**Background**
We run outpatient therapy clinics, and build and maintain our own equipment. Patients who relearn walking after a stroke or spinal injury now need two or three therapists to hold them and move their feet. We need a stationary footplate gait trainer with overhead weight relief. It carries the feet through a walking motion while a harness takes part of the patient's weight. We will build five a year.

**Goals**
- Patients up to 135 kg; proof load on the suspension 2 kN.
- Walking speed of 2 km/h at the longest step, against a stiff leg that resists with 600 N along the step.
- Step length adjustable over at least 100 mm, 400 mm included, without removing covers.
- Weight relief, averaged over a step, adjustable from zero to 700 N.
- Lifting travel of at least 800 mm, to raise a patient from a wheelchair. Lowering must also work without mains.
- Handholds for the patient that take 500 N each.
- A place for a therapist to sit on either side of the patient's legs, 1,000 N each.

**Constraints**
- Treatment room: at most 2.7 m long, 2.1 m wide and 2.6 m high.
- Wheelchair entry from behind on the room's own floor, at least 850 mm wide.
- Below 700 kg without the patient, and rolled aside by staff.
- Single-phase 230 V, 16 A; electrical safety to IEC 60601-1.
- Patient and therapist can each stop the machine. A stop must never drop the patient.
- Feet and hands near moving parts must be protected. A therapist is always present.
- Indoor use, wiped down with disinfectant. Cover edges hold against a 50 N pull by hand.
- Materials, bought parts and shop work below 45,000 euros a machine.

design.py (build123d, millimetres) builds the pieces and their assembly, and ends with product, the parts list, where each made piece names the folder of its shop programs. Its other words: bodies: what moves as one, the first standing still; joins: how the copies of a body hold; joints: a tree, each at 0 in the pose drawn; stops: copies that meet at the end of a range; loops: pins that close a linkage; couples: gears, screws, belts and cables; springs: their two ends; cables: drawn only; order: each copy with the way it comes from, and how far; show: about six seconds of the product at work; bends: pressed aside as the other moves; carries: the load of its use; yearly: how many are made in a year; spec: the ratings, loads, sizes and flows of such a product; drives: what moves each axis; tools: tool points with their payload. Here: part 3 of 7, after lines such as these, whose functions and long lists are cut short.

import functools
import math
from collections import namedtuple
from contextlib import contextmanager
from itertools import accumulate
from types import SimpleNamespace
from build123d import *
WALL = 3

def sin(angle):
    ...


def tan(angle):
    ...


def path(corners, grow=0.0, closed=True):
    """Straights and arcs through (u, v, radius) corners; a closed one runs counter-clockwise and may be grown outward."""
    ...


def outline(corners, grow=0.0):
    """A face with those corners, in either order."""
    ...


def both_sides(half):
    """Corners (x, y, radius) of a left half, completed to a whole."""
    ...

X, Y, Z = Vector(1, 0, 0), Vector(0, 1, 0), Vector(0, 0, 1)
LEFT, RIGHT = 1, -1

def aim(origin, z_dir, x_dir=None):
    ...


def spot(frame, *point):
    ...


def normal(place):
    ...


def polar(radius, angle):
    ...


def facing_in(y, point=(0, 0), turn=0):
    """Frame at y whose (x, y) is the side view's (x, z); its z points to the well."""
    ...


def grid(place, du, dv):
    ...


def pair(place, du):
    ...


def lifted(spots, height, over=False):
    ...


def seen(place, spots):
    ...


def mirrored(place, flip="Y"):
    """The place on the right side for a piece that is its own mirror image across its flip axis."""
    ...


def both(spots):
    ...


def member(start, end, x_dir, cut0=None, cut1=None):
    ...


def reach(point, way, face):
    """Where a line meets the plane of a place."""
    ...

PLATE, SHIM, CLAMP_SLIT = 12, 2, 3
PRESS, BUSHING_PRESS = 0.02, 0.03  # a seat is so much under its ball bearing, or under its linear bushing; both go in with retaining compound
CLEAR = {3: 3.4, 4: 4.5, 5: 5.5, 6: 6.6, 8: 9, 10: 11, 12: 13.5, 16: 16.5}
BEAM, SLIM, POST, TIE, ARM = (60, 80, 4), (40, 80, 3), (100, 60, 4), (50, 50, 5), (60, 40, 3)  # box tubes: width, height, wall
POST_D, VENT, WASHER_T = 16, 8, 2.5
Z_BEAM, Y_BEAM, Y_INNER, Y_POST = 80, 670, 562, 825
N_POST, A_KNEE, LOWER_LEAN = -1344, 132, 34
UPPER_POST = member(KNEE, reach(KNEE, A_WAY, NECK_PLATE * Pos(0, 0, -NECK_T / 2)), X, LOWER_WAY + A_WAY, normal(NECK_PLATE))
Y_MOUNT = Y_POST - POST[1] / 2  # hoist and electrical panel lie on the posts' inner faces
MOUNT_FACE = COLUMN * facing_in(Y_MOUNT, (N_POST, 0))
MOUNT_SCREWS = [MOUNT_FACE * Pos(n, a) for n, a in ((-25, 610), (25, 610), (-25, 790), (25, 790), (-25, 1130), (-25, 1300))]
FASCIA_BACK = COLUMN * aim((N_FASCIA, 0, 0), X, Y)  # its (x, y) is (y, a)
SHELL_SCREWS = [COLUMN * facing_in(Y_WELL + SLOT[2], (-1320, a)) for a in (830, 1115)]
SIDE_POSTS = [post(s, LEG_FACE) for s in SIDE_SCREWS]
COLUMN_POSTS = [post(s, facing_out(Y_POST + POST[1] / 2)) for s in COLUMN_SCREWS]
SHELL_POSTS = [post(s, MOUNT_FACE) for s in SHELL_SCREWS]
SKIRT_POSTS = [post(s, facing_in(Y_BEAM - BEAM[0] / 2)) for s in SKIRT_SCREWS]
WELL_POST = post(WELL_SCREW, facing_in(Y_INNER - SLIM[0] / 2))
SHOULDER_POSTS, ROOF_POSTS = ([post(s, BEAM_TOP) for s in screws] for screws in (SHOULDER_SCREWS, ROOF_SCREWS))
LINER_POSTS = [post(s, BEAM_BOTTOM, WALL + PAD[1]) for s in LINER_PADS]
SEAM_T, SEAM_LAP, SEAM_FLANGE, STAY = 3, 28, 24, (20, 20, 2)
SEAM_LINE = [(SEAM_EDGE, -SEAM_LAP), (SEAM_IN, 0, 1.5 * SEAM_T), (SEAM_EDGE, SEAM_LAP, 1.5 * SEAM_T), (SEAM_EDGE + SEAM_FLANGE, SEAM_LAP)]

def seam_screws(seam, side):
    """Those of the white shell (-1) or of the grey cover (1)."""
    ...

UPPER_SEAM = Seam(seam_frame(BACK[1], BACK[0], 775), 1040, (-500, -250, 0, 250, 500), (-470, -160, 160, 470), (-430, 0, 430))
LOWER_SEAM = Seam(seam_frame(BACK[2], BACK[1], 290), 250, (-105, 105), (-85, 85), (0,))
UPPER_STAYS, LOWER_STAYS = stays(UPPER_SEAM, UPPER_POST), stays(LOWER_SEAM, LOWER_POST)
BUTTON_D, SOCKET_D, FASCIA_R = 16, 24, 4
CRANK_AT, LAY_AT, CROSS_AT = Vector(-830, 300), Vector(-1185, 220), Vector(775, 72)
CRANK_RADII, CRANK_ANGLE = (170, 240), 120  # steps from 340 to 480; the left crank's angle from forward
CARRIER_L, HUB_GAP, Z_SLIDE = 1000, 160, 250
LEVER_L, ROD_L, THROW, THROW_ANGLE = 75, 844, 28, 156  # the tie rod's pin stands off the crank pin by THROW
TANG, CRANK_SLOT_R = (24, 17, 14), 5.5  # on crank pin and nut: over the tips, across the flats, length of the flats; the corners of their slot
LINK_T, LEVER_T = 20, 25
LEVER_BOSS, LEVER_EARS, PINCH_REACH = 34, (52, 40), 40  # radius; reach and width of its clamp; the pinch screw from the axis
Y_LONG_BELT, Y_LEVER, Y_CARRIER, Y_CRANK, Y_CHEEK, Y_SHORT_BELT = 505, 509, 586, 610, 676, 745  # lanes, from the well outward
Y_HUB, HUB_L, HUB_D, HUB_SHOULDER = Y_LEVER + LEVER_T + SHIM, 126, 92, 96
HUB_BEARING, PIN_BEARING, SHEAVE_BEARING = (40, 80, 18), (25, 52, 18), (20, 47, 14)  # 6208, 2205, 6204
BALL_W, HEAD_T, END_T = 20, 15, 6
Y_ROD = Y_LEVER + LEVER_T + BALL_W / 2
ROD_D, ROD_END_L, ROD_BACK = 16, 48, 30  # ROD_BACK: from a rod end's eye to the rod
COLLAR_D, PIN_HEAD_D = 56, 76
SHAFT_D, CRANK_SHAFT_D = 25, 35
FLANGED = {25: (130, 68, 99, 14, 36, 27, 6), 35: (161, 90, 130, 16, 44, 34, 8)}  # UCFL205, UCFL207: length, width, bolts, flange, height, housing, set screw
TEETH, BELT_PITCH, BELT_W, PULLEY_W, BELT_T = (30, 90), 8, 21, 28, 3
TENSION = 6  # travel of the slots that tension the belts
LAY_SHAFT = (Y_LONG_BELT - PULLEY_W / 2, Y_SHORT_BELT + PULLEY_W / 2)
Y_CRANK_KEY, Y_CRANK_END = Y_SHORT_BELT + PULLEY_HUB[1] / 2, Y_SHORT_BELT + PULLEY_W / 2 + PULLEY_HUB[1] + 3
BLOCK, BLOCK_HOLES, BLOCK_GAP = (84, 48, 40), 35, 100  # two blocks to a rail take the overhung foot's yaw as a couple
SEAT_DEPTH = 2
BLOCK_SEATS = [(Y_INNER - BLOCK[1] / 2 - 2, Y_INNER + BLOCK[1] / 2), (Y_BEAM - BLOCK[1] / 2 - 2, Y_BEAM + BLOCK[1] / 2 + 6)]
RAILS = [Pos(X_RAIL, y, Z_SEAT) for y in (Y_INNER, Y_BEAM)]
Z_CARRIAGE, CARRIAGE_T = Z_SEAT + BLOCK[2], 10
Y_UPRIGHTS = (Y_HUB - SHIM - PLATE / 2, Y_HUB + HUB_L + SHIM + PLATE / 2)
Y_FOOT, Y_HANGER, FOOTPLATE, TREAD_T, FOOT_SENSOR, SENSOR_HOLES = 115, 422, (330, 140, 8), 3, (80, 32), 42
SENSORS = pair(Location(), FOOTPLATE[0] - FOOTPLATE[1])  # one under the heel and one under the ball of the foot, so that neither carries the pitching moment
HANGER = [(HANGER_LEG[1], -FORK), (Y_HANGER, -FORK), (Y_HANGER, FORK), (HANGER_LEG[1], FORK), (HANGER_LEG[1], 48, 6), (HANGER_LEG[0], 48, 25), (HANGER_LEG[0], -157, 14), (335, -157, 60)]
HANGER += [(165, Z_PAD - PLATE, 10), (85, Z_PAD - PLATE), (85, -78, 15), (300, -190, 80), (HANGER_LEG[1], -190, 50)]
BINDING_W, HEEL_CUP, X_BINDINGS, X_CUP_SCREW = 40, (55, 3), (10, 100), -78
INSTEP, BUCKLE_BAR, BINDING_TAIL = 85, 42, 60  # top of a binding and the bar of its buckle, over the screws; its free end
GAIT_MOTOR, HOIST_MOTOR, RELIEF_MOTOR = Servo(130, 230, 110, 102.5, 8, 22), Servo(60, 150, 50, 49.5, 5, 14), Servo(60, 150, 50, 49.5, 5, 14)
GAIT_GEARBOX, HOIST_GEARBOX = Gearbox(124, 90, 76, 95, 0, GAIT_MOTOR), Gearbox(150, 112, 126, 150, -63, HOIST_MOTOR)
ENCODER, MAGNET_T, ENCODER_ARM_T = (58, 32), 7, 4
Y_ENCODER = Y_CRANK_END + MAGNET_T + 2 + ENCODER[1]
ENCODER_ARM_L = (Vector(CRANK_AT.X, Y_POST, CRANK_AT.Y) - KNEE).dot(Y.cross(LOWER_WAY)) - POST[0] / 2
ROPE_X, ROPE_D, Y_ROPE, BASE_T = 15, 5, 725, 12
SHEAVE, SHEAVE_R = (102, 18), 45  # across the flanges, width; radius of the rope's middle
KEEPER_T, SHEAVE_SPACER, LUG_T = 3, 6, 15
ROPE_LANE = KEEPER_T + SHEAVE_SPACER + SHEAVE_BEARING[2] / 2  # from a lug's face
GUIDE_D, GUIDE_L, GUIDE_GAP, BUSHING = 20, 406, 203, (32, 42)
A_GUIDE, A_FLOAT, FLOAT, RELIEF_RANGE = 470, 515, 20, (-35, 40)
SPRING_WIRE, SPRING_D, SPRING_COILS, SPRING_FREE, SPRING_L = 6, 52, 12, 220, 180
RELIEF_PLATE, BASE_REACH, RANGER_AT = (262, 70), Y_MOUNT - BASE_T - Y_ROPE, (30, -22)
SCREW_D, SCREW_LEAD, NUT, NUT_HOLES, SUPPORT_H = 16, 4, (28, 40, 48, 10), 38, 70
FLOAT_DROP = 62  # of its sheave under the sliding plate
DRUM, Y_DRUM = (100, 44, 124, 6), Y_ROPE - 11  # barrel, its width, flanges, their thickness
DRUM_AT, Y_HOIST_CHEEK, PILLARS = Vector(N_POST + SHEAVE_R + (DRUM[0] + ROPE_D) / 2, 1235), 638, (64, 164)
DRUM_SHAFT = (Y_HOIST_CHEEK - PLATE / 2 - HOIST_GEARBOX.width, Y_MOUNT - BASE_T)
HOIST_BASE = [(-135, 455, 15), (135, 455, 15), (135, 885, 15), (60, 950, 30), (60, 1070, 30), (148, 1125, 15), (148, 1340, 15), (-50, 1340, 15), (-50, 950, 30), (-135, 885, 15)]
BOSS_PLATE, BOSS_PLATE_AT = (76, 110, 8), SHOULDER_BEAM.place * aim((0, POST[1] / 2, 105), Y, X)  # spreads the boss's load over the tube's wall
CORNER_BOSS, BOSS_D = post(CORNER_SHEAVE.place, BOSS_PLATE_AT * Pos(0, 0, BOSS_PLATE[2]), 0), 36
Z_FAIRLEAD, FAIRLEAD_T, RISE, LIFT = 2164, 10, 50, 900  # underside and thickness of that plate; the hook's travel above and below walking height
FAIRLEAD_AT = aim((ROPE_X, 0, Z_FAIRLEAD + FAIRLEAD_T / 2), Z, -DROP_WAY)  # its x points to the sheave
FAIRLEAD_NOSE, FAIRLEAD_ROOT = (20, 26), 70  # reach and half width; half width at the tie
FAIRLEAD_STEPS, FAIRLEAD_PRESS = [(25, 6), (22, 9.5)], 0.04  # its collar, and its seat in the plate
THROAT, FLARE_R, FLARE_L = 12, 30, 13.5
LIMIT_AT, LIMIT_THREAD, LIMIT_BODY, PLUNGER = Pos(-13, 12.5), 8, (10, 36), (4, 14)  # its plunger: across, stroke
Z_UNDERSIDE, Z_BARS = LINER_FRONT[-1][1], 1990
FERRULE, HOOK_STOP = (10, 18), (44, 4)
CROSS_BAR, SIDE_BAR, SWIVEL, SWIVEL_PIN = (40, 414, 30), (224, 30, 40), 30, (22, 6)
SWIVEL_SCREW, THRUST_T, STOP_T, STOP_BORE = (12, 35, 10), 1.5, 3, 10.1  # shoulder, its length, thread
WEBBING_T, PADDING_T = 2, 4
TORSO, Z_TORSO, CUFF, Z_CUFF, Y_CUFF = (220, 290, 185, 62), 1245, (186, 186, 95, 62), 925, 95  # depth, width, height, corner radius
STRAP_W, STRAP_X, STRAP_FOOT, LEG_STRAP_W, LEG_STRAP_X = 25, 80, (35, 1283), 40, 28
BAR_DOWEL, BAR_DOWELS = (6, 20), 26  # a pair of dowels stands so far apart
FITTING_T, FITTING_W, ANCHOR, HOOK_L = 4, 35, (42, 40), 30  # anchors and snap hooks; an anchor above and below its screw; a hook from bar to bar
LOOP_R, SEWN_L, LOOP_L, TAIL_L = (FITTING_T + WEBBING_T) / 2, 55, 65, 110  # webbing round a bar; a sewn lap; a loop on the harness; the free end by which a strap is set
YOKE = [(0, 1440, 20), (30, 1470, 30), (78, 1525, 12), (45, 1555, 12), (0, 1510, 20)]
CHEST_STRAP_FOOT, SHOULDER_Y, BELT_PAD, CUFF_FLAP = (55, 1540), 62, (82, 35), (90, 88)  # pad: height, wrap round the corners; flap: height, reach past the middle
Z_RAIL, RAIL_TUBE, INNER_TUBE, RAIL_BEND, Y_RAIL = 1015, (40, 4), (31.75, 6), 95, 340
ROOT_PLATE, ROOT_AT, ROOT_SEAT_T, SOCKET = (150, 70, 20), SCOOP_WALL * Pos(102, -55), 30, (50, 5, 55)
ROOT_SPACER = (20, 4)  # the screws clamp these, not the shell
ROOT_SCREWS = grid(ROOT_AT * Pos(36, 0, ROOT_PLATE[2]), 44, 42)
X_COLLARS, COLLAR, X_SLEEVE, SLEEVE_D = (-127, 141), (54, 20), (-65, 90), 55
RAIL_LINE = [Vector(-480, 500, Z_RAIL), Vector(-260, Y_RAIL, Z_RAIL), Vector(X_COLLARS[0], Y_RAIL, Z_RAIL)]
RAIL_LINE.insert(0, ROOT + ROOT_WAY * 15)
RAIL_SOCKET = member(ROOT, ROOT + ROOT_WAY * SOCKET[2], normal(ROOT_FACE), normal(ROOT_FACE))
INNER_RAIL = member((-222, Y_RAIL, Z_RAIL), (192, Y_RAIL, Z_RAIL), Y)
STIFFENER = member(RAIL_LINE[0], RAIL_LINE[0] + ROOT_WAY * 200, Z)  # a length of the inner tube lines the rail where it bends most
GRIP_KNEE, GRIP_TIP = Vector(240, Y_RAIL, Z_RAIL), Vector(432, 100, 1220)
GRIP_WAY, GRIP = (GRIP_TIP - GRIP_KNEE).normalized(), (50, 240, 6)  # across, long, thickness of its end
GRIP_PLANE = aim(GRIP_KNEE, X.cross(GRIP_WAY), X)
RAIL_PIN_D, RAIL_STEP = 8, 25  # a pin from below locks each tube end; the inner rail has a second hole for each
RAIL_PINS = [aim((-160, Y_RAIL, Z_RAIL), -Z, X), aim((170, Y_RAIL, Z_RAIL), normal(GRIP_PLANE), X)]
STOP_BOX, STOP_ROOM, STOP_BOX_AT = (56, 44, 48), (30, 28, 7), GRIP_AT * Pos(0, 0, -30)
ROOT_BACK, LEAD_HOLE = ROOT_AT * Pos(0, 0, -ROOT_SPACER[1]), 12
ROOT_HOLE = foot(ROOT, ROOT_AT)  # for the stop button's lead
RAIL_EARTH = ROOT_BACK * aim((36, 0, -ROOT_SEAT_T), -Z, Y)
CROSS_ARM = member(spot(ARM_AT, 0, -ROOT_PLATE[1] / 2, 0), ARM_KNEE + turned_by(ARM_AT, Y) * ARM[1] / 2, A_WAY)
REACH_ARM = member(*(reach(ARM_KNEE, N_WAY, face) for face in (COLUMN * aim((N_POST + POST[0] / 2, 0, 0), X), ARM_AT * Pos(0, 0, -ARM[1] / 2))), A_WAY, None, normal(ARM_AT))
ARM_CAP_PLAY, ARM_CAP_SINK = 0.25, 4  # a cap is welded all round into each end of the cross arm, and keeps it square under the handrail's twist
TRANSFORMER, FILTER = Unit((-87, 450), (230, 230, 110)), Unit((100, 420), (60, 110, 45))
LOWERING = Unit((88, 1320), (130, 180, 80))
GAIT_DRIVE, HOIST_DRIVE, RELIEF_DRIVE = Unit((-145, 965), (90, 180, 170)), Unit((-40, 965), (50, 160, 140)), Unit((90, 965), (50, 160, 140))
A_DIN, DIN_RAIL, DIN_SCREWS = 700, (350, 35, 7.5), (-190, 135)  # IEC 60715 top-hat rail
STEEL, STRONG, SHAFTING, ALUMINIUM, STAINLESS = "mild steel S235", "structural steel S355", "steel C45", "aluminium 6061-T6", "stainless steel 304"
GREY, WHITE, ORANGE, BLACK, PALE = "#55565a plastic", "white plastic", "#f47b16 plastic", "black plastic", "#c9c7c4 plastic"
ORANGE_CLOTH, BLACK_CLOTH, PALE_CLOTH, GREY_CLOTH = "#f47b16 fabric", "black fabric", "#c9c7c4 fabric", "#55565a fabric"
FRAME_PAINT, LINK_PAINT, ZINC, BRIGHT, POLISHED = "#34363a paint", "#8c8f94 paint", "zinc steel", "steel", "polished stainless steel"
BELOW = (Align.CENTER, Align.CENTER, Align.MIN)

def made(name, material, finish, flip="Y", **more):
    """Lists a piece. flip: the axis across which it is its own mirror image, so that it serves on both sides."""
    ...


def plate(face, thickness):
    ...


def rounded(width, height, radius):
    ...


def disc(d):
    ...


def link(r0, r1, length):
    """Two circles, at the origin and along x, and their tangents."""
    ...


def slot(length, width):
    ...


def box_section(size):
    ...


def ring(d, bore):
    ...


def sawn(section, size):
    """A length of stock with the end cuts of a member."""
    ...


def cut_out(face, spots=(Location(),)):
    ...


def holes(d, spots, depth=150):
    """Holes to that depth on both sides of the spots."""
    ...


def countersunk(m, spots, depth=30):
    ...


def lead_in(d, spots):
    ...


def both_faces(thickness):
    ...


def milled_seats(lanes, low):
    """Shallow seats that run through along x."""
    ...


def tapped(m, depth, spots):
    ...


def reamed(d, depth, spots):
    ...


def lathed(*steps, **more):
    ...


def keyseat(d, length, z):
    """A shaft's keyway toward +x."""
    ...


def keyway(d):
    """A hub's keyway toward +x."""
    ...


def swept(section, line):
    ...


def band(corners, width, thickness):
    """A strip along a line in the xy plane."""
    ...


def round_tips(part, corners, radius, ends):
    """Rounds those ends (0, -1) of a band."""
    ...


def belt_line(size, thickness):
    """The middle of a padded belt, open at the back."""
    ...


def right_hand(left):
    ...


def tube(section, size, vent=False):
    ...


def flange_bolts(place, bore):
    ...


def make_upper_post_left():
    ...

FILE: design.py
def fairlead_outline():
    reach_out, half = FAIRLEAD_NOSE
    x = reach(Vector(ROPE_X, 0, Z_FAIRLEAD), X, FASCIA_BACK * Pos(0, 0, -PLATE)).X
    root = [spot(FAIRLEAD_AT.inverse(), x, side * FAIRLEAD_ROOT, 0) for side in (RIGHT, LEFT)]
    return outline([(reach_out, -half, 6), (reach_out, half, 6), (-25, half, 20), *((p.X, p.Y) for p in root)])


@made("Fairlead plate", STRONG, FRAME_PAINT)
def make_fairlead_plate():
    with BuildPart() as part:
        plate(fairlead_outline(), FAIRLEAD_T)
        holes(FAIRLEAD_STEPS[1][0] - FAIRLEAD_PRESS, [Location()])
        holes(LIMIT_THREAD, [LIMIT_AT])
    return part.part


FAIRLEAD_L, MOUTH_R = sum(length for _, length in FAIRLEAD_STEPS), THROAT / 2 + FLARE_R - math.sqrt(FLARE_R**2 - FLARE_L**2)


@made("Fairlead", STAINLESS, POLISHED)
def make_fairlead():
    with BuildPart() as part:
        lathed(FAIRLEAD_STEPS, [(THROAT, FAIRLEAD_L)])
        with BuildSketch(Plane.XZ) as flare:
            with BuildLine():
                throat, mouth = (THROAT / 2, FAIRLEAD_L - FLARE_L), (MOUTH_R, FAIRLEAD_L)
                RadiusArc(throat, mouth, FLARE_R)
                Polyline(mouth, (0, FAIRLEAD_L), (0, throat[1]), throat)
            make_face()
        revolve(flare.sketch, Axis.Z, mode=Mode.SUBTRACT)
    return part.part


def rod_post(size, m=4, d=POST_D, depth=12):
    with BuildPart() as part:
        sawn(disc(d), size)
        tapped(m, depth, [Rot(180, 0, 0)])
    return part.part


@made("Boss plate", STEEL, FRAME_PAINT)
def make_boss_plate():
    with BuildPart() as part:
        plate(rounded(*BOSS_PLATE[:2], 10), BOSS_PLATE[2])
    return part.part


@made("Sheave boss", STEEL, FRAME_PAINT)
def make_sheave_boss():
    return rod_post(CORNER_BOSS, 16, BOSS_D, 24)


@made("Side post", STEEL, FRAME_PAINT)
def make_side_post():
    return rod_post(SIDE_POSTS[0])


@made("Column post", STEEL, FRAME_PAINT)
def make_column_post():
    return rod_post(COLUMN_POSTS[0])


@made("Shell post", STEEL, FRAME_PAINT)
def make_shell_post():
    return rod_post(SHELL_POSTS[0])


@made("Skirt post", STEEL, FRAME_PAINT)
def make_skirt_post():
    return rod_post(SKIRT_POSTS[0])


@made("Well post", STEEL, FRAME_PAINT)
def make_well_post():
    return rod_post(WELL_POST)


@made("Rear shoulder post", STEEL, FRAME_PAINT)
def make_rear_shoulder_post():
    return rod_post(SHOULDER_POSTS[0])


@made("Front shoulder post", STEEL, FRAME_PAINT)
def make_front_shoulder_post():
    return rod_post(SHOULDER_POSTS[1])


@made("Rear roof post", STEEL, FRAME_PAINT)
def make_rear_roof_post():
    return rod_post(ROOF_POSTS[0])


@made("Front roof post", STEEL, FRAME_PAINT)
def make_front_roof_post():
    return rod_post(ROOF_POSTS[1])


@made("Rear liner post", STEEL, FRAME_PAINT)
def make_rear_liner_post():
    return rod_post(LINER_POSTS[0], 6)


@made("Front liner post", STEEL, FRAME_PAINT)
def make_front_liner_post():
    return rod_post(LINER_POSTS[1], 6)


def seam_rail(seam):
    with BuildPart() as part:
        band(SEAM_LINE, seam.length, SEAM_T)
        holes(4, seen(seam.place, seam_screws(seam, -1) + seam_screws(seam, 1)), WALL + SEAM_T + 2)
    return part.part


@made("Upper seam rail", STEEL, FRAME_PAINT, "Z")
def make_upper_seam_rail():
    return seam_rail(UPPER_SEAM)


@made("Lower seam rail", STEEL, FRAME_PAINT, "Z")
def make_lower_seam_rail():
    return seam_rail(LOWER_SEAM)


@made("Upper stay", STEEL, FRAME_PAINT)
def make_upper_stay():
    return tube(STAY, UPPER_STAYS[1])


@made("Lower stay", STEEL, FRAME_PAINT)
def make_lower_stay():
    return tube(STAY, LOWER_STAYS[0])


@made("Reach arm", STEEL, FRAME_PAINT, "X")
def make_reach_arm():
    return tube(ARM, REACH_ARM, vent=True)


@made("Cross arm", STEEL, FRAME_PAINT)
def make_cross_arm():
    with BuildPart() as part:
        sawn(box_section(ARM), CROSS_ARM)
        holes(LEAD_HOLE, seen(CROSS_ARM.place, [ROOT_HOLE]))
    return part.part


@made("Arm cap", STEEL, FRAME_PAINT)
def make_arm_cap():  # the lead's holes vent the capped arm
    width, height, wall = ARM
    with BuildPart() as part:
        plate(rounded(width - 2 * wall - ARM_CAP_PLAY, height - 2 * wall - ARM_CAP_PLAY, wall), wall)
    return part.part


ROOT_SEAT_AT = ROOT_BACK * Pos(0, 0, -ROOT_SEAT_T / 2) * aim((-ROOT_PLATE[0] / 2, 0, 0), X, Z)


@made("Rail seat", STEEL, FRAME_PAINT)
def make_rail_seat():
    with BuildPart() as part:
        Box(ROOT_SEAT_T, ROOT_PLATE[1], ROOT_PLATE[0], align=BELOW)
        holes(10, seen(ROOT_SEAT_AT, ROOT_SCREWS))
        holes(LEAD_HOLE, seen(ROOT_SEAT_AT, [ROOT_HOLE]))
        tapped(5, 8, seen(ROOT_SEAT_AT, [RAIL_EARTH]))
    return part.part


ENCODER_ARM_AT = facing_in(Y_ENCODER + ENCODER_ARM_T / 2, CRANK_AT, LOWER_LEAN)
ENCODER_SCREWS = pair(Rot(0, 0, 90), 42)


@made("Encoder arm", STEEL, FRAME_PAINT, "Z")
def make_encoder_arm():  # its slots let the encoder follow the crank when the belt is tensioned
    with BuildPart() as part:
        plate(outline([(-ENCODER_ARM_L, -32), (32, -32, 30), (32, 32, 30), (-ENCODER_ARM_L, 32)]), ENCODER_ARM_T)
        cut_out(slot(CLEAR[4] + 2 * TENSION, CLEAR[4]), [Pos(s.position) * Rot(0, 0, -LOWER_LEAN) for s in ENCODER_SCREWS])
    return part.part


# ---------------------------------------------------------------- gait drive and linkages
SHORT_KEY, LONG_KEY, DRUM_KEY, CRANK_KEY, LEVER_KEY = 25, 56, 45, 50, 22
LAY_KEYS = [(SHORT_KEY, Y_LONG_BELT), (LONG_KEY, Y_CHEEK - PLATE / 2 - GAIT_GEARBOX.width / 2), (SHORT_KEY, Y_SHORT_BELT)]  # (length, y)
CROSS_HALF = Y_LONG_BELT + PULLEY_W / 2
Y_CRANK_SHAFT = Y_CRANK - LINK_T / 2
Y_PIN = Y_ROD + BALL_W / 2
Y_PIN_BEARING = Y_CARRIER + LINK_T / 2 - PIN_BEARING[2]


@made("Layshaft", SHAFTING, BRIGHT)
def make_layshaft():
    with BuildPart() as part:
        lathed([(SHAFT_D, LAY_SHAFT[1] - LAY_SHAFT[0])])
        for length, y in LAY_KEYS:
            keyseat(SHAFT_D, length, y - LAY_SHAFT[0])
    return part.part


@made("Cross shaft", SHAFTING, BRIGHT)
def make_cross_shaft():
    with BuildPart() as part:
        lathed([(SHAFT_D, 2 * CROSS_HALF)], start=-CROSS_HALF)
        for side in (LEFT, RIGHT):
            keyseat(SHAFT_D, SHORT_KEY, side * Y_LONG_BELT)
    return part.part


Y_CRANK_SHOULDER = Y_CHEEK - PLATE / 2 - FLANGED[CRANK_SHAFT_D][4]
CRANK_SHAFT_STEPS = [(CRANK_SHAFT_D, LINK_T), (CRANK_SHAFT_D + 10, Y_CRANK_SHOULDER - Y_CRANK_SHAFT - LINK_T), (CRANK_SHAFT_D, Y_CRANK_END - Y_CRANK_SHOULDER)]


@made("Crank shaft", STRONG, BRIGHT)
def make_crank_shaft():
    with BuildPart() as part:
        lathed(CRANK_SHAFT_STEPS)
        keyseat(CRANK_SHAFT_D, CRANK_KEY, Y_CRANK_KEY - Y_CRANK_SHAFT)
        tapped(6, 12, [Pos(0, 0, Y_CRANK_END - Y_CRANK_SHAFT)])
    return part.part


CRANK_SLOT, CRANK_SLOT_AT = (CRANK_RADII[1] - CRANK_RADII[0] + TANG[0], TANG[1]), Pos(sum(CRANK_RADII) / 2, 0)
TANG_HALF = [(-TANG[2] / 2, TANG[1] / 2 - 0.03), (TANG[2] / 2, TANG[1] / 2 - 0.03)]
TANG_CORNERS = [(-TANG[0] / 2, 0), *TANG_HALF, (TANG[0] / 2, 0), *((x, -y) for x, y in TANG_HALF[::-1])]


def tang(top, length):
    extrude(Pos(0, 0, top) * (disc(PIN_HEAD_D) - outline(TANG_CORNERS)), length, dir=-Z, mode=Mode.SUBTRACT)


@made("Crank", STRONG, LINK_PAINT, "Z")
def make_crank():  # the slot and the faces beside it are masked from the paint
    with BuildPart() as part:
        plate(link(45, 30, CRANK_RADII[-1]), LINK_T)
        holes(CRANK_SHAFT_D + 0.4, [Location()])
        cut_out(rounded(*CRANK_SLOT, CRANK_SLOT_R), [CRANK_SLOT_AT])
    return part.part


PIN_TANG_L, PIN_SCREW_SEAT = 16, (18, 10.5)
PIN_STEPS = [(PIN_HEAD_D, HEAD_T), (PIN_BEARING[0] + 7, Y_PIN_BEARING - Y_PIN - HEAD_T), (PIN_BEARING[0], Y_CRANK_SHAFT - 0.5 - Y_PIN_BEARING + PIN_TANG_L)]

PIN_L = sum(length for _, length in PIN_STEPS)
PIN_NUT_STEPS = [(PIN_BEARING[0] + 9, 12), (PIN_BEARING[0], 3)]


@made("Crank pin", SHAFTING, BRIGHT)
def make_crank_pin():  # its head is the return crank that pitches the plate, with one hole for the left side and one for the right
    with BuildPart() as part:
        lathed(PIN_STEPS)
        holes(CLEAR[10], [Location()])
        holes(PIN_SCREW_SEAT[0], [Location()], PIN_SCREW_SEAT[1])
        tang(PIN_L, PIN_TANG_L)
        holes(10, [Pos(polar(THROW, side * THROW_ANGLE)) for side in (LEFT, RIGHT)], HEAD_T + 1)
    return part.part


@made("Pin nut", SHAFTING, BRIGHT)
def make_pin_nut():  # runs in the crank's slot; the screw draws pin, inner ring and spacer against the crank with 25 kN
    with BuildPart() as part:
        lathed(PIN_NUT_STEPS)
        tang(sum(length for _, length in PIN_NUT_STEPS), PIN_NUT_STEPS[1][1])
        holes(10, [Location()])
    return part.part


def spacer(d, bore, length):
    with BuildPart() as part:
        lathed([(d, length)], [(bore, length)])
    return part.part


PIN_SPACER = (PIN_BEARING[0] + 9, PIN_BEARING[0] + 0.4, Y_CRANK_SHAFT - Y_PIN_BEARING - PIN_BEARING[2])


@made("Pin spacer", STEEL, BRIGHT)
def make_pin_spacer():
    return washer_plate(*PIN_SPACER)


def washer_plate(d, bore, thickness):
    with BuildPart() as part:
        extrude(ring(d, bore), thickness)
    return part.part


@made("End washer", STEEL, ZINC)
def make_end_washer():
    return washer_plate(HUB_BEARING[0] + 12, CLEAR[12], END_T)


@made("Shim", STEEL, ZINC)
def make_shim():  # chosen at assembly to fill the gap that welding leaves
    return washer_plate(HUB_BEARING[0] + 12, HUB_BEARING[0] + 0.6, SHIM)


CARRIER_HUBS = [Pos(CARRIER_L - HUB_GAP, 0), Pos(CARRIER_L, 0)]
PIN_LIP_D = PIN_BEARING[1] - 6  # the lip that the crank pin's bearing is pressed against


@made("Carrier", STRONG, LINK_PAINT)
def make_carrier():
    half = [(-40, 40, 40), (CARRIER_L - 270, 40, 200), (CARRIER_L - 185, 56, 60), (CARRIER_L + 56, 56, 56)]
    with BuildPart() as part:
        plate(outline(both_sides(half)), LINK_T)
        cut_out(slot(190, 40), [Pos(170 + 220 * k, 0) for k in range(3)])
        holes(HUB_D + 0.4, CARRIER_HUBS)
        holes(PIN_LIP_D, [Location()])
        holes(PIN_BEARING[1] - PRESS, [Pos(0, 0, LINK_T / 2)], PIN_BEARING[2])
        lead_in(PIN_BEARING[1] - PRESS, [Pos(0, 0, LINK_T / 2)])
    return part.part


HUB_SEAT = (HUB_BEARING[1] - PRESS, HUB_BEARING[2])
HUB_BORE = [HUB_SEAT, (HUB_BEARING[1] - 8, HUB_L - 2 * HUB_BEARING[2]), HUB_SEAT]
HUB_STEPS = [(HUB_SHOULDER, Y_CARRIER - LINK_T / 2 - Y_HUB), (HUB_D, Y_HUB + HUB_L - Y_CARRIER + LINK_T / 2)]
HUB_SLEEVE = (HUB_BEARING[0] + 10, HUB_BEARING[0] + 0.4, HUB_BORE[1][1])


@made("Hub", STRONG, LINK_PAINT)
def make_hub():
    with BuildPart() as part:
        lathed(HUB_STEPS, HUB_BORE)
    return part.part


@made("Hub sleeve", STEEL, BRIGHT)
def make_hub_sleeve():
    return spacer(*HUB_SLEEVE)


Y_CARRIAGE_PIN = Y_UPRIGHTS[1] + PLATE / 2
CARRIAGE_PIN_STEPS = [(HUB_BEARING[0] + 10, END_T), (HUB_BEARING[0] - 0.02, Y_UPRIGHTS[1] - Y_UPRIGHTS[0] + PLATE - 1)]


@made("Carriage pin", SHAFTING, BRIGHT)
def make_carriage_pin():
    with BuildPart() as part:
        lathed(CARRIAGE_PIN_STEPS, start=-END_T)
        tapped(12, 22, [Pos(0, 0, CARRIAGE_PIN_STEPS[1][1])])
    return part.part


BLOCKS = [s for rail in RAILS for s in pair(Pos(0, rail.position.Y), BLOCK_GAP)]
BLOCK_SCREWS = [s for place in BLOCKS for s in grid(place * Pos(0, 0, CARRIAGE_T), BLOCK_HOLES, BLOCK_HOLES)]
CARRIAGE_HOLD_DOWNS = [(s * (BLOCK_GAP + BLOCK_HOLES) / 2, (Y_INNER + Y_BEAM) / 2) for s in (-1, 1)]  # for the screws that hold it while its seats are milled


@made("Carriage plate", STRONG, LINK_PAINT, "X")
def make_carriage_plate():
    y0, y1 = Y_UPRIGHTS[0] - PLATE / 2 - 3, Y_BEAM + BLOCK[1] / 2 + 4
    with BuildPart() as part:
        extrude(Pos(0, (y0 + y1) / 2, -SEAT_DEPTH) * rounded(BLOCK_GAP + BLOCK[0], y1 - y0, 4), CARRIAGE_T + SEAT_DEPTH)
        milled_seats(BLOCK_SEATS, -SEAT_DEPTH)
        holes(CLEAR[6], BLOCK_SCREWS)
        holes(CLEAR[8], [Pos(x, y) for x, y in CARRIAGE_HOLD_DOWNS])
    return part.part


@made("Upright", STEEL, LINK_PAINT, "Z")
def make_upright():  # runs forward as a gusset over the second block
    low, r = Z_CARRIAGE + CARRIAGE_T - Z_SLIDE, 36
    with BuildPart() as part:
        plate(outline([(-r, low), (BLOCK_GAP + r, low), (BLOCK_GAP + r, low + 14, 6), (14, r, r), (-r, r, r)]), PLATE)
        holes(HUB_BEARING[0], [Location()])
        lead_in(HUB_BEARING[0], both_faces(PLATE))
    return part.part


PLATE_SHAFT_STEPS = [(COLLAR_D, Y_LEVER - Y_HANGER), (HUB_BEARING[0] - 0.02, LEVER_T + SHIM + HUB_L - 0.5)]
LEVER_SEAT = Y_LEVER + LEVER_T / 2 - Y_HANGER
PINCH_SCREW = aim((-PINCH_REACH, LEVER_EARS[1] / 2, 0), Y, X)


@made("Plate shaft", STRONG, LINK_PAINT)
def make_plate_shaft():  # the end screw draws lever, shim and both inner rings against the collar's whole face
    with BuildPart() as part:
        lathed(PLATE_SHAFT_STEPS)
        keyseat(HUB_BEARING[0], LEVER_KEY, LEVER_SEAT)
        tapped(12, 22, [Pos(0, 0, sum(length for _, length in PLATE_SHAFT_STEPS))])
    return part.part


def lever_blank():
    reach_out, width = LEVER_EARS
    return (Rot(0, 0, 90) * link(LEVER_BOSS, 16, LEVER_L) + Pos(-reach_out / 2, 0) * rounded(reach_out, width, 4) - disc(HUB_BEARING[0])).face()


@made("Lever", STRONG, LINK_PAINT, "Z")
def make_lever():  # keyed, and pinched on its shaft
    with BuildPart() as part:
        plate(lever_blank(), LEVER_T)
        lead_in(HUB_BEARING[0], both_faces(LEVER_T))
        keyway(HUB_BEARING[0])
        cut_out(rounded(2 * PINCH_REACH, CLAMP_SLIT, 0), [Pos(-PINCH_REACH, 0)])
        holes(10, [Pos(0, LEVER_L)])
        holes(10, [PINCH_SCREW], LEVER_EARS[1] + 1)
        add(PINCH_SCREW * Solid.make_cylinder(CLEAR[10] / 2, LEVER_EARS[1] / 2, Plane.XY.offset(-LEVER_EARS[1] / 2)), mode=Mode.SUBTRACT)
    return part.part


@made("Tie rod", STEEL, ZINC)
def make_tie_rod():
    with BuildPart() as part:
        Cylinder(ROD_D / 2, ROD_L - 2 * ROD_BACK, align=BELOW)
        tapped(10, 25, [Rot(180, 0, 0), Pos(0, 0, ROD_L - 2 * ROD_BACK)])
    return part.part


@made("Hanger", STRONG, LINK_PAINT, "Z")
def make_hanger():
    with BuildPart() as part:
        plate(outline(HANGER), LINK_T)
    return part.part


SENSOR_GRID = grid(Location(), SENSOR_HOLES, SENSOR_HOLES)
SENSOR_SCREWS = [sensor * s for sensor in SENSORS for s in SENSOR_GRID]


@made("Sensor pad", STRONG, LINK_PAINT)
def make_sensor_pad():
    with BuildPart() as part:
        plate(slot(2 * SENSORS[1].position.X + FOOT_SENSOR[0], FOOT_SENSOR[0]), PLATE)
        holes(CLEAR[6], SENSOR_SCREWS)
    return part.part


def sole(inset):
    x, y = FOOTPLATE[0] / 2, FOOTPLATE[1] / 2
    return outline(both_sides([(-x, y, y), (x, y, 40)]), -inset)


def edge_screws(x, out):
    return [aim((x, side * (FOOTPLATE[1] / 2 + out), 0), Y * side) for side in (LEFT, RIGHT)]


@made("Footplate", ALUMINIUM, LINK_PAINT)
def make_footplate():
    with BuildPart() as part:
        plate(sole(0), FOOTPLATE[2])
        countersunk(6, lifted(SENSOR_SCREWS, FOOTPLATE[2] / 2))
        tapped(4, 11, [s for x in (X_CUP_SCREW, *X_BINDINGS) for s in edge_screws(x, 0)])
    return part.part


@made("Tread", "rubber", "black rubber")
def make_tread():
    with BuildPart() as part:
        plate(sole(2), TREAD_T)
        holes(14, SENSOR_SCREWS)
    return part.part


def hoop(half, length, radius):
    return [(-10, -half), (length, -half, radius), (length, half, radius), (-10, half)]


HEEL_HALF, BINDING_HALF = FOOTPLATE[1] / 2 + HEEL_CUP[1] / 2, FOOTPLATE[1] / 2 + WEBBING_T / 2
HEEL_LINE = hoop(HEEL_HALF, FOOTPLATE[0] / 2 + X_CUP_SCREW + HEEL_CUP[1] / 2, HEEL_HALF)
BINDING_LINE = [(-10, -BINDING_HALF), (INSTEP, -BINDING_HALF, 60), (INSTEP, BINDING_HALF, 36)]
BINDING_LINE += [(BUCKLE_BAR - LOOP_R, BINDING_HALF + v, LOOP_R) for v in (0, 2 * LOOP_R)] + [(BUCKLE_BAR + BINDING_TAIL, BINDING_HALF + 2 * LOOP_R)]
HEEL_RISE = HEEL_CUP[0] / 2 - 10


@made("Heel cup", "ABS", BLACK)
def make_heel_cup():
    with BuildPart() as part:
        band(HEEL_LINE, *HEEL_CUP)
        holes(CLEAR[4], [aim((0, 0, -HEEL_RISE), Y)])
    return part.part


@made("Binding", "fabric", ORANGE_CLOTH, "Z")
def make_binding():
    with BuildPart() as part:
        band(BINDING_LINE, BINDING_W, WEBBING_T)
        holes(CLEAR[4], [aim((0, -BINDING_HALF, 0), Y)], 5)
    return part.part


# ---------------------------------------------------------------- hoist and weight relief
GUIDES, ROPE_HOLES, ROPE_HOLE = pair(Location(), GUIDE_GAP), pair(Location(), 2 * SHEAVE_R), 18
NUT_SCREWS = grid(Location(), NUT_HOLES / math.sqrt(2), NUT_HOLES / math.sqrt(2))
SUPPORT_SCREWS = grid(Location(), RELIEF_MOTOR.holes, RELIEF_MOTOR.holes)
LUG_SCREWS = pair(Pos(0, ROPE_LANE + LUG_T / 2), 44)
SLACK_AT, GUIDE_FOOT_R = Pos(0, 27), 24
DRUM_SEAT = Pos(DRUM_AT.X - N_POST, DRUM_AT.Y) * Rot(0, 0, 90)
GEARBOX_BOLTS = [s for s in grid(Location(), HOIST_GEARBOX.holes, HOIST_GEARBOX.holes) if s.position.X > 0 or s.position.Y < 0]
PILLAR_D, PILLAR_L = 22, Y_MOUNT - BASE_T - Y_HOIST_CHEEK - PLATE / 2


@made("Hoist base", STEEL, FRAME_PAINT)
def make_hoist_base():
    with BuildPart() as part:
        plate(outline(HOIST_BASE), BASE_T)
        cut_out(rounded(42, 230, 20), pair(Pos(0, 715), 196))
        holes(CLEAR[10], seen(MOUNT_FACE, MOUNT_SCREWS))
        holes(POST_D + 6, seen(MOUNT_FACE, SHELL_SCREWS), 400)
        holes(SHAFT_D + 12, [DRUM_SEAT])
        holes(12, flange_bolts(DRUM_SEAT, SHAFT_D))
    return part.part


@made("Guide foot", STEEL, FRAME_PAINT)
def make_guide_foot():
    r = GUIDE_FOOT_R
    with BuildPart() as part:
        plate(outline([(-r, BASE_REACH), (-r, -r, 10), (r, -r, 10), (r, BASE_REACH)]), LINK_T)
        holes(GUIDE_D + 0.02, [Location()])
        holes(12, [SLACK_AT])
        holes(6, [aim((0, -r, 0), -Y)], r)
    return part.part


@made("Head block", STEEL, FRAME_PAINT)
def make_head_block():
    x, y = RELIEF_PLATE[0] / 2, RELIEF_PLATE[1] / 2
    with BuildPart() as part:
        plate(outline([(-x, BASE_REACH), (-x, -y, 15), (x, -y, 15), (x, BASE_REACH)]), LINK_T)
        holes(GUIDE_D + 0.02, GUIDES)
        holes(ROPE_HOLE, ROPE_HOLES)
        holes(SCREW_D + 4, [Location()])
        holes(CLEAR[5], SUPPORT_SCREWS)
    return part.part


PLATE_STOP = [(-8, 0), (BASE_REACH, 0), (BASE_REACH, 45), (-8, 14)]  # reaches past the rope, so that a hoisted patient doesn't tilt the plate
BUSHING_SEAT = BUSHING[0] - BUSHING_PRESS


@made("Plate stop", STEEL, FRAME_PAINT)
def make_plate_stop():
    with BuildPart() as part:
        plate(outline(PLATE_STOP), PLATE)
    return part.part


@made("Sliding plate", ALUMINIUM, "aluminium")
def make_sliding_plate():
    with BuildPart() as part:
        plate(rounded(*RELIEF_PLATE, 15), LINK_T)
        holes(BUSHING_SEAT, GUIDES)
        lead_in(BUSHING_SEAT, lifted(GUIDES, -LINK_T / 2, True))
        holes(ROPE_HOLE, ROPE_HOLES)
        holes(CLEAR[8], LUG_SCREWS)
    return part.part


@made("Driven plate", ALUMINIUM, "aluminium")
def make_driven_plate():
    with BuildPart() as part:
        plate(rounded(*RELIEF_PLATE, 15), LINK_T)
        holes(BUSHING_SEAT, GUIDES)
        lead_in(BUSHING_SEAT, lifted(GUIDES, LINK_T / 2))
        holes(ROPE_HOLE, ROPE_HOLES)
        holes(NUT[0] + 0.4, [Location()])
        holes(5, NUT_SCREWS)
        holes(12, [Pos(*RANGER_AT)])
    return part.part


@made("Float lug", STEEL, ZINC)
def make_float_lug():
    with BuildPart() as part:
        plate(outline([(-FLOAT_DROP, -35), (22, -22, 18), (22, 22, 18), (-FLOAT_DROP, 35)]), LUG_T)
        holes(16, [Location()])
        tapped(8, 18, [aim((-FLOAT_DROP, s.position.X, 0), -X) for s in LUG_SCREWS])
    return part.part


@made("Relief spring", "spring steel", "#2f5fa8 paint")
def make_relief_spring():
    with BuildPart() as part:
        extrude(ring(SPRING_D, SPRING_D - 2 * SPRING_WIRE), SPRING_L)
    return part.part


@made("Float buffer", "rubber", "black rubber")
def make_float_buffer():
    return washer_plate(BUSHING[0] + 6, GUIDE_D + 0.5, A_FLOAT - FLOAT - A_GUIDE - LINK_T)


SHEAVE_LIP, ROPE_GROOVE, GROOVE_FLANK = 2, ROPE_D + 1, 20  # the flanks open, so that a slanting rope leaves without rubbing
SHEAVE_BORE = [(SHEAVE_BEARING[1] - 5, SHEAVE_LIP), (SHEAVE_BEARING[1] - PRESS, SHEAVE[1] - SHEAVE_LIP)]
AXLE_SPACER = (SHEAVE_BEARING[0] + 8, SHEAVE_BEARING[0] + 0.2, SHEAVE_SPACER)


@made("Sheave", ALUMINIUM, "aluminium")
def make_sheave():
    with BuildPart() as part:
        lathed([SHEAVE], SHEAVE_BORE)
        r, rim = ROPE_GROOVE / 2, SHEAVE[0] / 2 + 1
        apex = SHEAVE_R - ROPE_D / 2 + r - r / sin(GROOVE_FLANK)
        half = (rim - apex) * tan(GROOVE_FLANK)
        revolve(Plane.XZ * Pos(0, SHEAVE[1] / 2) * outline([(apex, 0, r), (rim, -half), (rim, half)]), Axis.Z, mode=Mode.SUBTRACT)
    return part.part


@made("Sheave spacer", STEEL, ZINC)
def make_sheave_spacer():
    return spacer(*AXLE_SPACER)


KEEPER_W, KEEPER_LINE = 36, [(-18, KEEPER_T / 2), (SHEAVE[0] / 2 + 2 + KEEPER_T / 2, KEEPER_T / 2, 1.5 * KEEPER_T), (SHEAVE[0] / 2 + 2 + KEEPER_T / 2, 28)]


@made("Rope keeper", STEEL, ZINC)
def make_rope_keeper():
    with BuildPart() as part:
        band(KEEPER_LINE, KEEPER_W, KEEPER_T)
        holes(CLEAR[16], [aim((0, 0, 0), Y)])
    return part.part


DRUM_L, DRUM_STEPS = DRUM[1] + 2 * DRUM[3], [DRUM[2:], DRUM[:2], DRUM[2:]]
ROPE_ANCHOR = Pos(0, DRUM[0] / 2 + ROPE_D / 2 + 2)


@made("Drum", ALUMINIUM, "aluminium")
def make_drum():
    with BuildPart() as part:
        lathed(DRUM_STEPS, [(SHAFT_D, DRUM_L)])
        keyway(SHAFT_D)
        holes(8, [aim((-DRUM[0] / 2, 0, DRUM_L / 2), -X)], DRUM[0] / 2)
        holes(ROPE_D + 1.5, [ROPE_ANCHOR], DRUM[3] + 1)
    return part.part


DRUM_KEYS = [(LONG_KEY, DRUM_SHAFT[0] + HOIST_GEARBOX.width / 2), (DRUM_KEY, Y_DRUM)]


@made("Drum shaft", SHAFTING, BRIGHT)
def make_drum_shaft():
    with BuildPart() as part:
        lathed([(SHAFT_D, DRUM_SHAFT[1] - DRUM_SHAFT[0])])
        for length, y in DRUM_KEYS:
            keyseat(SHAFT_D, length, y - DRUM_SHAFT[0])
    return part.part


@made("Pillar", STEEL, FRAME_PAINT)
def make_pillar():
    return rod_post(member((0, 0, 0), (0, 0, PILLAR_L), X), 8, PILLAR_D, 16)


@made("Hoist cheek", STEEL, FRAME_PAINT)
def make_hoist_cheek():
    with BuildPart() as part:
        plate(rounded(HOIST_GEARBOX.holes + 26, PILLARS[1] + 30, 25), PLATE)
        holes(SHAFT_D + 12, [Location()])
        holes(12, flange_bolts(Rot(0, 0, 90), SHAFT_D))
        holes(8, GEARBOX_BOLTS)
        holes(CLEAR[8], grid(Location(), *PILLARS))
    return part.part


# ---------------------------------------------------------------- spreader and harness
CROSS_BAR_AT = aim((ROPE_X, 0, Z_BARS), Y, Z)
SIDE_BAR_AT = aim((ROPE_X, (CROSS_BAR[1] + SIDE_BAR[1]) / 2, Z_BARS), X, Y)
BAR_FACE = facing_in(CROSS_BAR[1] / 2, (ROPE_X, Z_BARS))
DOWEL_SEATS, STRAP_SEATS = pair(BAR_FACE, BAR_DOWELS), pair(BAR_FACE, 2 * STRAP_X)
BAR_END = SIDE_BAR_AT * Pos(0, 0, SIDE_BAR[0] / 2)


@made("Cross bar", ALUMINIUM, "white paint")
def make_cross_bar():
    with BuildPart() as part:
        Box(CROSS_BAR[2], CROSS_BAR[0], CROSS_BAR[1])
        holes(SWIVEL_SCREW[0] + 0.1, [aim((0, 0, 0), X)])
        holes(SWIVEL_PIN[1], [aim((0, 0, SWIVEL_PIN[0]), X)])
        tapped(10, 25, [aim((0, 0, s * CROSS_BAR[1] / 2), Z * s) for s in (1, -1)])
        reamed(BAR_DOWEL[0], 12, seen(CROSS_BAR_AT, both(lifted(DOWEL_SEATS, 0, True))))
    return part.part


@made("Side bar", ALUMINIUM, "#f47b16 paint")
def make_side_bar():
    with BuildPart() as part:
        Box(SIDE_BAR[1], SIDE_BAR[2], SIDE_BAR[0])
        holes(CLEAR[10], [aim((0, 0, 0), X)])
        reamed(BAR_DOWEL[0] + 0.05, 10, seen(SIDE_BAR_AT, DOWEL_SEATS))
        tapped(8, 15, seen(SIDE_BAR_AT, STRAP_SEATS + [BAR_END]))
    return part.part


@made("Hook stop", STEEL, ZINC)
def make_hook_stop():  # lies on the ferrule; it presses the upper limit switch, long before it could meet the fairlead's plate
    return washer_plate(HOOK_STOP[0], ROPE_D + 0.5, HOOK_STOP[1])


@made("Swivel stop", "alloy steel 42CrMo4", ZINC)
def make_swivel_stop():  # reamed close on the thread, so that the screw's shoulder bears all round
    radius, d = SWIVEL_PIN
    with BuildPart() as part:
        with BuildSketch() as shape:
            Circle(13)
            add(outline([(0, 0), (*tuple(polar(radius + 18, -SWIVEL - 22))[:2], 6), (radius + 13, 0, 25), (*tuple(polar(radius + 18, SWIVEL + 22))[:2], 6)]))
            SlotArc(Edge.make_three_point_arc(polar(radius, -SWIVEL), polar(radius, 0), polar(radius, SWIVEL)), d + 0.4, mode=Mode.SUBTRACT)
            Circle(STOP_BORE / 2, mode=Mode.SUBTRACT)
        extrude(shape.sketch, STOP_T)
    return part.part


def sewn_loop(u, v):
    """Corners of webbing that comes along v, goes round a bar at u and is stitched back on itself; they start at its end."""
    lap = v + WEBBING_T + 0.1
    return [(u + SEWN_L, lap), (u + 24, lap, 10), (u + 10, v + 2 * LOOP_R, 10), (u - LOOP_R, v + 2 * LOOP_R, LOOP_R), (u - LOOP_R, v, LOOP_R)]


def free_end(u, v):
    """Corners of webbing that comes along v and goes round a hook's adjusting bar at u."""
    return [(u + LOOP_R, v, LOOP_R), (u + LOOP_R, v + 2 * LOOP_R, LOOP_R), (u - TAIL_L, v + 2 * LOOP_R)]


def hanging(top, foot_point, out):
    """The frame of a strap, with x from its anchor's screw to its loop on the harness and y outward; and that length."""
    down = Vector(foot_point) - Vector(top)
    return aim(top, down.cross(out), down), down.length


X_CHEST, X_BACK = ROPE_X + TORSO[0] / 2, ROPE_X - TORSO[0] / 2
Y_BAR_STRAP, Y_BELT_STRAP, Y_CUFF_STRAP = CROSS_BAR[1] / 2 - FITTING_T - WEBBING_T / 2, TORSO[1] / 2 + WEBBING_T / 2, Y_CUFF + CUFF[1] / 2 + WEBBING_T / 2
X_CHEST_STRAP = X_CHEST + WEBBING_T / 2
(FRONT_HANG, STRAP_L), (REAR_HANG, _) = (hanging((ROPE_X + s * STRAP_X, 0, Z_BARS), (ROPE_X + s * STRAP_FOOT[0], 0, STRAP_FOOT[1]), Y) for s in (1, -1))
CHEST_HANG, CHEST_L = hanging((0, SIDE_BAR_AT.position.Y, Z_BARS), (0, *CHEST_STRAP_FOOT), X)
STRAP_LINE = sewn_loop(ANCHOR[1], Y_BAR_STRAP) + [(ANCHOR[1] + SEWN_L + 15, Y_BAR_STRAP, 60), (STRAP_L - HOOK_L - TAIL_L - 10, Y_BELT_STRAP, 60)] + free_end(STRAP_L - HOOK_L, Y_BELT_STRAP)
CHEST_LINE = sewn_loop(ANCHOR[1], X_CHEST_STRAP) + free_end(CHEST_L - HOOK_L, X_CHEST_STRAP)
LOOP_LINE = sewn_loop(0, 0) + [(LOOP_L, 0)]
LEG_STRAP_LINE = [(STRAP_FOOT[1] - LOOP_L - 2, Y_BELT_STRAP), (1135, Y_BELT_STRAP, 60), (995, Y_CUFF_STRAP, 60), (895, Y_CUFF_STRAP)]
SHOULDER_LINE = [(X_CHEST - PADDING_T - WEBBING_T / 2, 1515), (X_CHEST - PADDING_T - WEBBING_T / 2, 1612, 60), (X_BACK - WEBBING_T / 2, 1612, 90), (X_BACK - WEBBING_T / 2, 1290)]


def round_corner(size, angle, tail):
    """Corners of padding that lies on a belt's front, follows its corner through an angle and runs on straight."""
    r = size[3] + PADDING_T / 2
    corner = Vector(size[0] / 2 + PADDING_T / 2, size[1] / 2 - size[3] + r * tan(angle / 2))
    end = corner + polar(r * tan(angle / 2) + tail, 90 + angle)
    return [(end.X, end.Y, 0), (corner.X, corner.Y, r)]


PAD_HALF = round_corner(TORSO, BELT_PAD[1], BELT_PAD[0] / 2 + 1)
PAD_LINE, FLAP_LINE = both_sides(PAD_HALF), round_corner(CUFF, 45, 8) + [(CUFF[0] / 2 + PADDING_T / 2, -CUFF_FLAP[1])]


def webbing(line):
    with BuildPart() as part:
        band(line, STRAP_W, WEBBING_T)
    return part.part


@made("Hanging strap", "fabric", BLACK_CLOTH, "Z")
def make_hanging_strap():
    return webbing(STRAP_LINE)


@made("Chest strap", "fabric", BLACK_CLOTH, "Z")
def make_chest_strap():
    return webbing(CHEST_LINE)


@made("Harness loop", "fabric", ORANGE_CLOTH, "Z")
def make_harness_loop():
    return webbing(LOOP_LINE)


@made("Front strap", "fabric", ORANGE_CLOTH)
def make_front_strap():
    with BuildPart() as part:
        plate(rounded(20, 190, 3), WEBBING_T)
    return part.part


@made("Shoulder strap", "fabric", BLACK_CLOTH, "Z")
def make_shoulder_strap():
    with BuildPart() as part:
        band(SHOULDER_LINE, LEG_STRAP_W, WEBBING_T)
    return part.part


@made("Leg strap", "fabric", ORANGE_CLOTH, "Z")
def make_leg_strap():
    with BuildPart() as part:
        band(LEG_STRAP_LINE, LEG_STRAP_W, WEBBING_T)
    return part.part


@made("Yoke", "fabric", ORANGE_CLOTH)
def make_yoke():
    with BuildPart() as part:
        plate(outline(YOKE + [(-y, z, r) for y, z, r in YOKE[-2:0:-1]]), PADDING_T)
    return part.part


@made("Torso belt", "fabric", PALE_CLOTH)
def make_torso_belt():
    with BuildPart() as part:
        band(belt_line(TORSO, PADDING_T), TORSO[2], PADDING_T)
    return part.part


@made("Thigh cuff", "fabric", PALE_CLOTH)
def make_thigh_cuff():
    with BuildPart() as part:
        band(belt_line(CUFF, PADDING_T), CUFF[2], PADDING_T)
    return part.part


@made("Belt pad", "fabric", GREY_CLOTH)
def make_belt_pad():
    with BuildPart() as part:
        band(PAD_LINE, BELT_PAD[0], PADDING_T)
        round_tips(part, PAD_LINE, BELT_PAD[0] / 2 - 0.5, [0, -1])
    return part.part


@made("Cuff flap", "fabric", PALE_CLOTH, "Z")
def make_cuff_flap():
    with BuildPart() as part:
        band(FLAP_LINE, CUFF_FLAP[0], PADDING_T)
        round_tips(part, FLAP_LINE, CUFF_FLAP[0] / 2 - 0.5, [-1])
    return part.part


@made("Cuff strap", "fabric", BLACK_CLOTH)
def make_cuff_strap():
    with BuildPart() as part:
        plate(rounded(STRAP_W, CUFF[2] + 5, 3), WEBBING_T)
    return part.part


# ---------------------------------------------------------------- handrails
RAIL_AT = Pos(0, 0, Z_RAIL)
HANDRAIL_LINE = [(p.X, p.Y, RAIL_BEND) for p in RAIL_LINE]
GRIP_LINE = [(*tuple(spot(GRIP_PLANE.inverse(), *p))[:2], 2 * RAIL_TUBE[0]) for p in ((X_COLLARS[1], Y_RAIL, Z_RAIL), GRIP_KNEE, GRIP_TIP - GRIP_WAY * GRIP[2])]
GRIP_HOLE = STOP_BOX_AT * aim((RAIL_TUBE[0] / 2, 0, 0), X)
CLAMP_EAR = (20, 22)  # length, from 4 inside the ring's edge; width over both


@made("Handrail", STRONG, "chrome", "Z")
def make_handrail():
    with BuildPart() as part:
        swept(ring(RAIL_TUBE[0], RAIL_TUBE[0] - 2 * RAIL_TUBE[1]), path(HANDRAIL_LINE, closed=False))
        holes(RAIL_PIN_D, seen(RAIL_AT, RAIL_PINS[:1]))
    return part.part


@made("Grip tube", STRONG, "chrome", "Z")
def make_grip_tube():
    with BuildPart() as part:
        swept(ring(RAIL_TUBE[0], RAIL_TUBE[0] - 2 * RAIL_TUBE[1]), path(GRIP_LINE, closed=False))
        holes(LEAD_HOLE, seen(GRIP_PLANE, [GRIP_HOLE]), 8)
        holes(RAIL_PIN_D, seen(GRIP_PLANE, RAIL_PINS[1:]), 30)
    return part.part


@made("Inner rail", STRONG, "chrome")
def make_inner_rail():
    rear, front = RAIL_PINS
    with BuildPart() as part:
        sawn(ring(INNER_TUBE[0], INNER_TUBE[0] - 2 * INNER_TUBE[1]), INNER_RAIL)
        holes(RAIL_PIN_D + 0.2, seen(INNER_RAIL.place, [rear, rear * Pos(-RAIL_STEP, 0), front, Pos(0, 2 * Y_RAIL) * mirrored(front)]))
    return part.part


@made("Rail stiffener", STRONG, "chrome")
def make_rail_stiffener():
    with BuildPart() as part:
        sawn(ring(INNER_TUBE[0], INNER_TUBE[0] - 2 * INNER_TUBE[1]), STIFFENER)
    return part.part


@made("Rail sleeve", "foam", ORANGE)
def make_rail_sleeve():
    with BuildPart() as part:
        extrude(ring(SLEEVE_D, INNER_TUBE[0]), X_SLEEVE[1] - X_SLEEVE[0])
    return part.part


@made("Root plate", STRONG, "black paint")
def make_root_plate():
    with BuildPart() as part:
        plate(rounded(*ROOT_PLATE[:2], 14), ROOT_PLATE[2])
        holes(CLEAR[10], seen(ROOT_AT, ROOT_SCREWS))
        holes(LEAD_HOLE + 8, seen(ROOT_AT, [ROOT_HOLE]))
    return part.part


@made("Root spacer", STEEL, ZINC)
def make_root_spacer():
    return washer_plate(ROOT_SPACER[0], CLEAR[10], ROOT_SPACER[1])


@made("Rail socket", STRONG, "black paint")
def make_rail_socket():
    with BuildPart() as part:
        sawn(ring(SOCKET[0], SOCKET[0] - 2 * SOCKET[1]), RAIL_SOCKET)
    return part.part


def clamp_blank(d, bore):
    return (disc(d) + Pos(8 - d / 2 - CLAMP_EAR[0] / 2, 0) * rounded(CLAMP_EAR[0] + 8, CLAMP_EAR[1], 4) - disc(bore)).face()


def clamp_ring(d, bore, width):
    """A slit ring with its ears toward -x, and the hole of its lever."""
    plate(clamp_blank(d, bore), width)
    cut_out(rounded(d, CLAMP_SLIT, 0), [Pos(-d / 2, 0)])
    holes(CLEAR[6], [clamp_bolt(d)], CLAMP_EAR[1] + 2)


def clamp_bolt(d):
    return aim((-d / 2 - 7, CLAMP_EAR[1] / 2, 0), Y, X)


@made("Rail collar", "aluminium 5052-H32", "black paint")
def make_rail_collar():  # takes the play out of a pinned tube end: one half lies on the outer tube, the other on the inner
    with BuildPart() as part:
        clamp_ring(COLLAR[0], INNER_TUBE[0] + 0.05, COLLAR[1])
        holes(RAIL_TUBE[0] + 0.05, [Pos(0, 0, COLLAR[1] / 2)], COLLAR[1] / 2)
    return part.part


STOP_RING_D = RAIL_TUBE[0] + 12
STOP_BUTTON_AT = aim((STOP_RING_D / 2 + STOP_BOX[0] - 4, 0, 0), X)
STOP_LID_AT = Pos(STOP_BUTTON_AT.position.X - STOP_ROOM[2] - STOP_ROOM[0] / 2, 0, -STOP_BOX[2] / 2)
LID_SCREWS = pair(Pos(-STOP_ROOM[0] / 2 - 6, 0) * Rot(0, 0, 90), 16)
STOP_CAP_SEAM, STOP_RIB = STOP_BUTTON_AT * Pos(0, 0, -22), (38, 22, 4, 2)  # the groove round its cap; the looped rib on each flank: long, wide, wall, high
STOP_FLANKS = [STOP_BUTTON_AT * aim((side * (STOP_BOX[1] / 2 - 1), 0, -STOP_BOX[0] / 2 + 2), X * side, Z) for side in (LEFT, RIGHT)]


@made("Stop box", "PA12", GREY)
def make_stop_box():
    with BuildPart() as part:
        with Locations(STOP_BUTTON_AT):
            Box(*STOP_BOX[1:], STOP_BOX[0], align=(Align.CENTER, Align.CENTER, Align.MAX))
        chamfer(part.edges(), 6)
        extrude(STOP_CAP_SEAM * (rounded(STOP_BOX[1] + 2, STOP_BOX[2] + 2, 0) - rounded(STOP_BOX[1] - 1.6, STOP_BOX[2] - 1.6, 10)), 1, mode=Mode.SUBTRACT)
        length, width, wall, height = STOP_RIB
        for flank_at in STOP_FLANKS:
            extrude(flank_at * (slot(length, width) - slot(length - 2 * wall, width - 2 * wall)), height + 1, dir=normal(flank_at))
        clamp_ring(STOP_RING_D, RAIL_TUBE[0] + 0.2, COLLAR[1])
        extrude(STOP_LID_AT * rounded(*STOP_ROOM[:2], 2), STOP_BOX[2] - 10, dir=Z, mode=Mode.SUBTRACT)
        holes(BUTTON_D + 0.5, [STOP_BUTTON_AT], STOP_ROOM[2] + 1)
        holes(LEAD_HOLE, [STOP_BUTTON_AT], STOP_BOX[0] + 6)
        holes(2.3, [STOP_LID_AT * s for s in LID_SCREWS], 10)
    return part.part


@made("Stop box lid", "ABS", GREY)
def make_stop_box_lid():
    with BuildPart() as part:
        plate(Pos(-5, 0) * rounded(STOP_ROOM[0] + 14, STOP_ROOM[1] + 4, 3), SHIM)
        holes(3.2, LID_SCREWS)
    return part.part

# ---------------------------------------------------------------- electrical panel
BOLTED = [TRANSFORMER, FILTER, GAIT_DRIVE, HOIST_DRIVE, RELIEF_DRIVE, LOWERING]


def ear_holes(unit):
    width, height, _ = unit.size
    return grid(Location(), width - 24, height + 16) if width > 80 else pair(Rot(0, 0, 90), height + 16)


DIN_HOLES = [Pos(n, A_DIN) for n in DIN_SCREWS]
DIN_MIDDLE = sum(DIN_SCREWS) / 2
EAR_HOLES = [Pos(*unit.at) * hole for unit in BOLTED for hole in ear_holes(unit)]


@made("Upper post right", STEEL, FRAME_PAINT)
def make_upper_post_right():  # carries the panel, with room for the tips of its screws
    tips = [MOUNT_FACE * hole for hole in EAR_HOLES if abs(hole.position.X) < POST[0] / 2]
    with BuildPart() as part:
        add(make_upper_post_left())
        holes(7, seen(UPPER_POST.place, tips), 10)
    return right_hand(part.part)


TRANSFORMER_VENT = 150  # lets air at the transformer's back
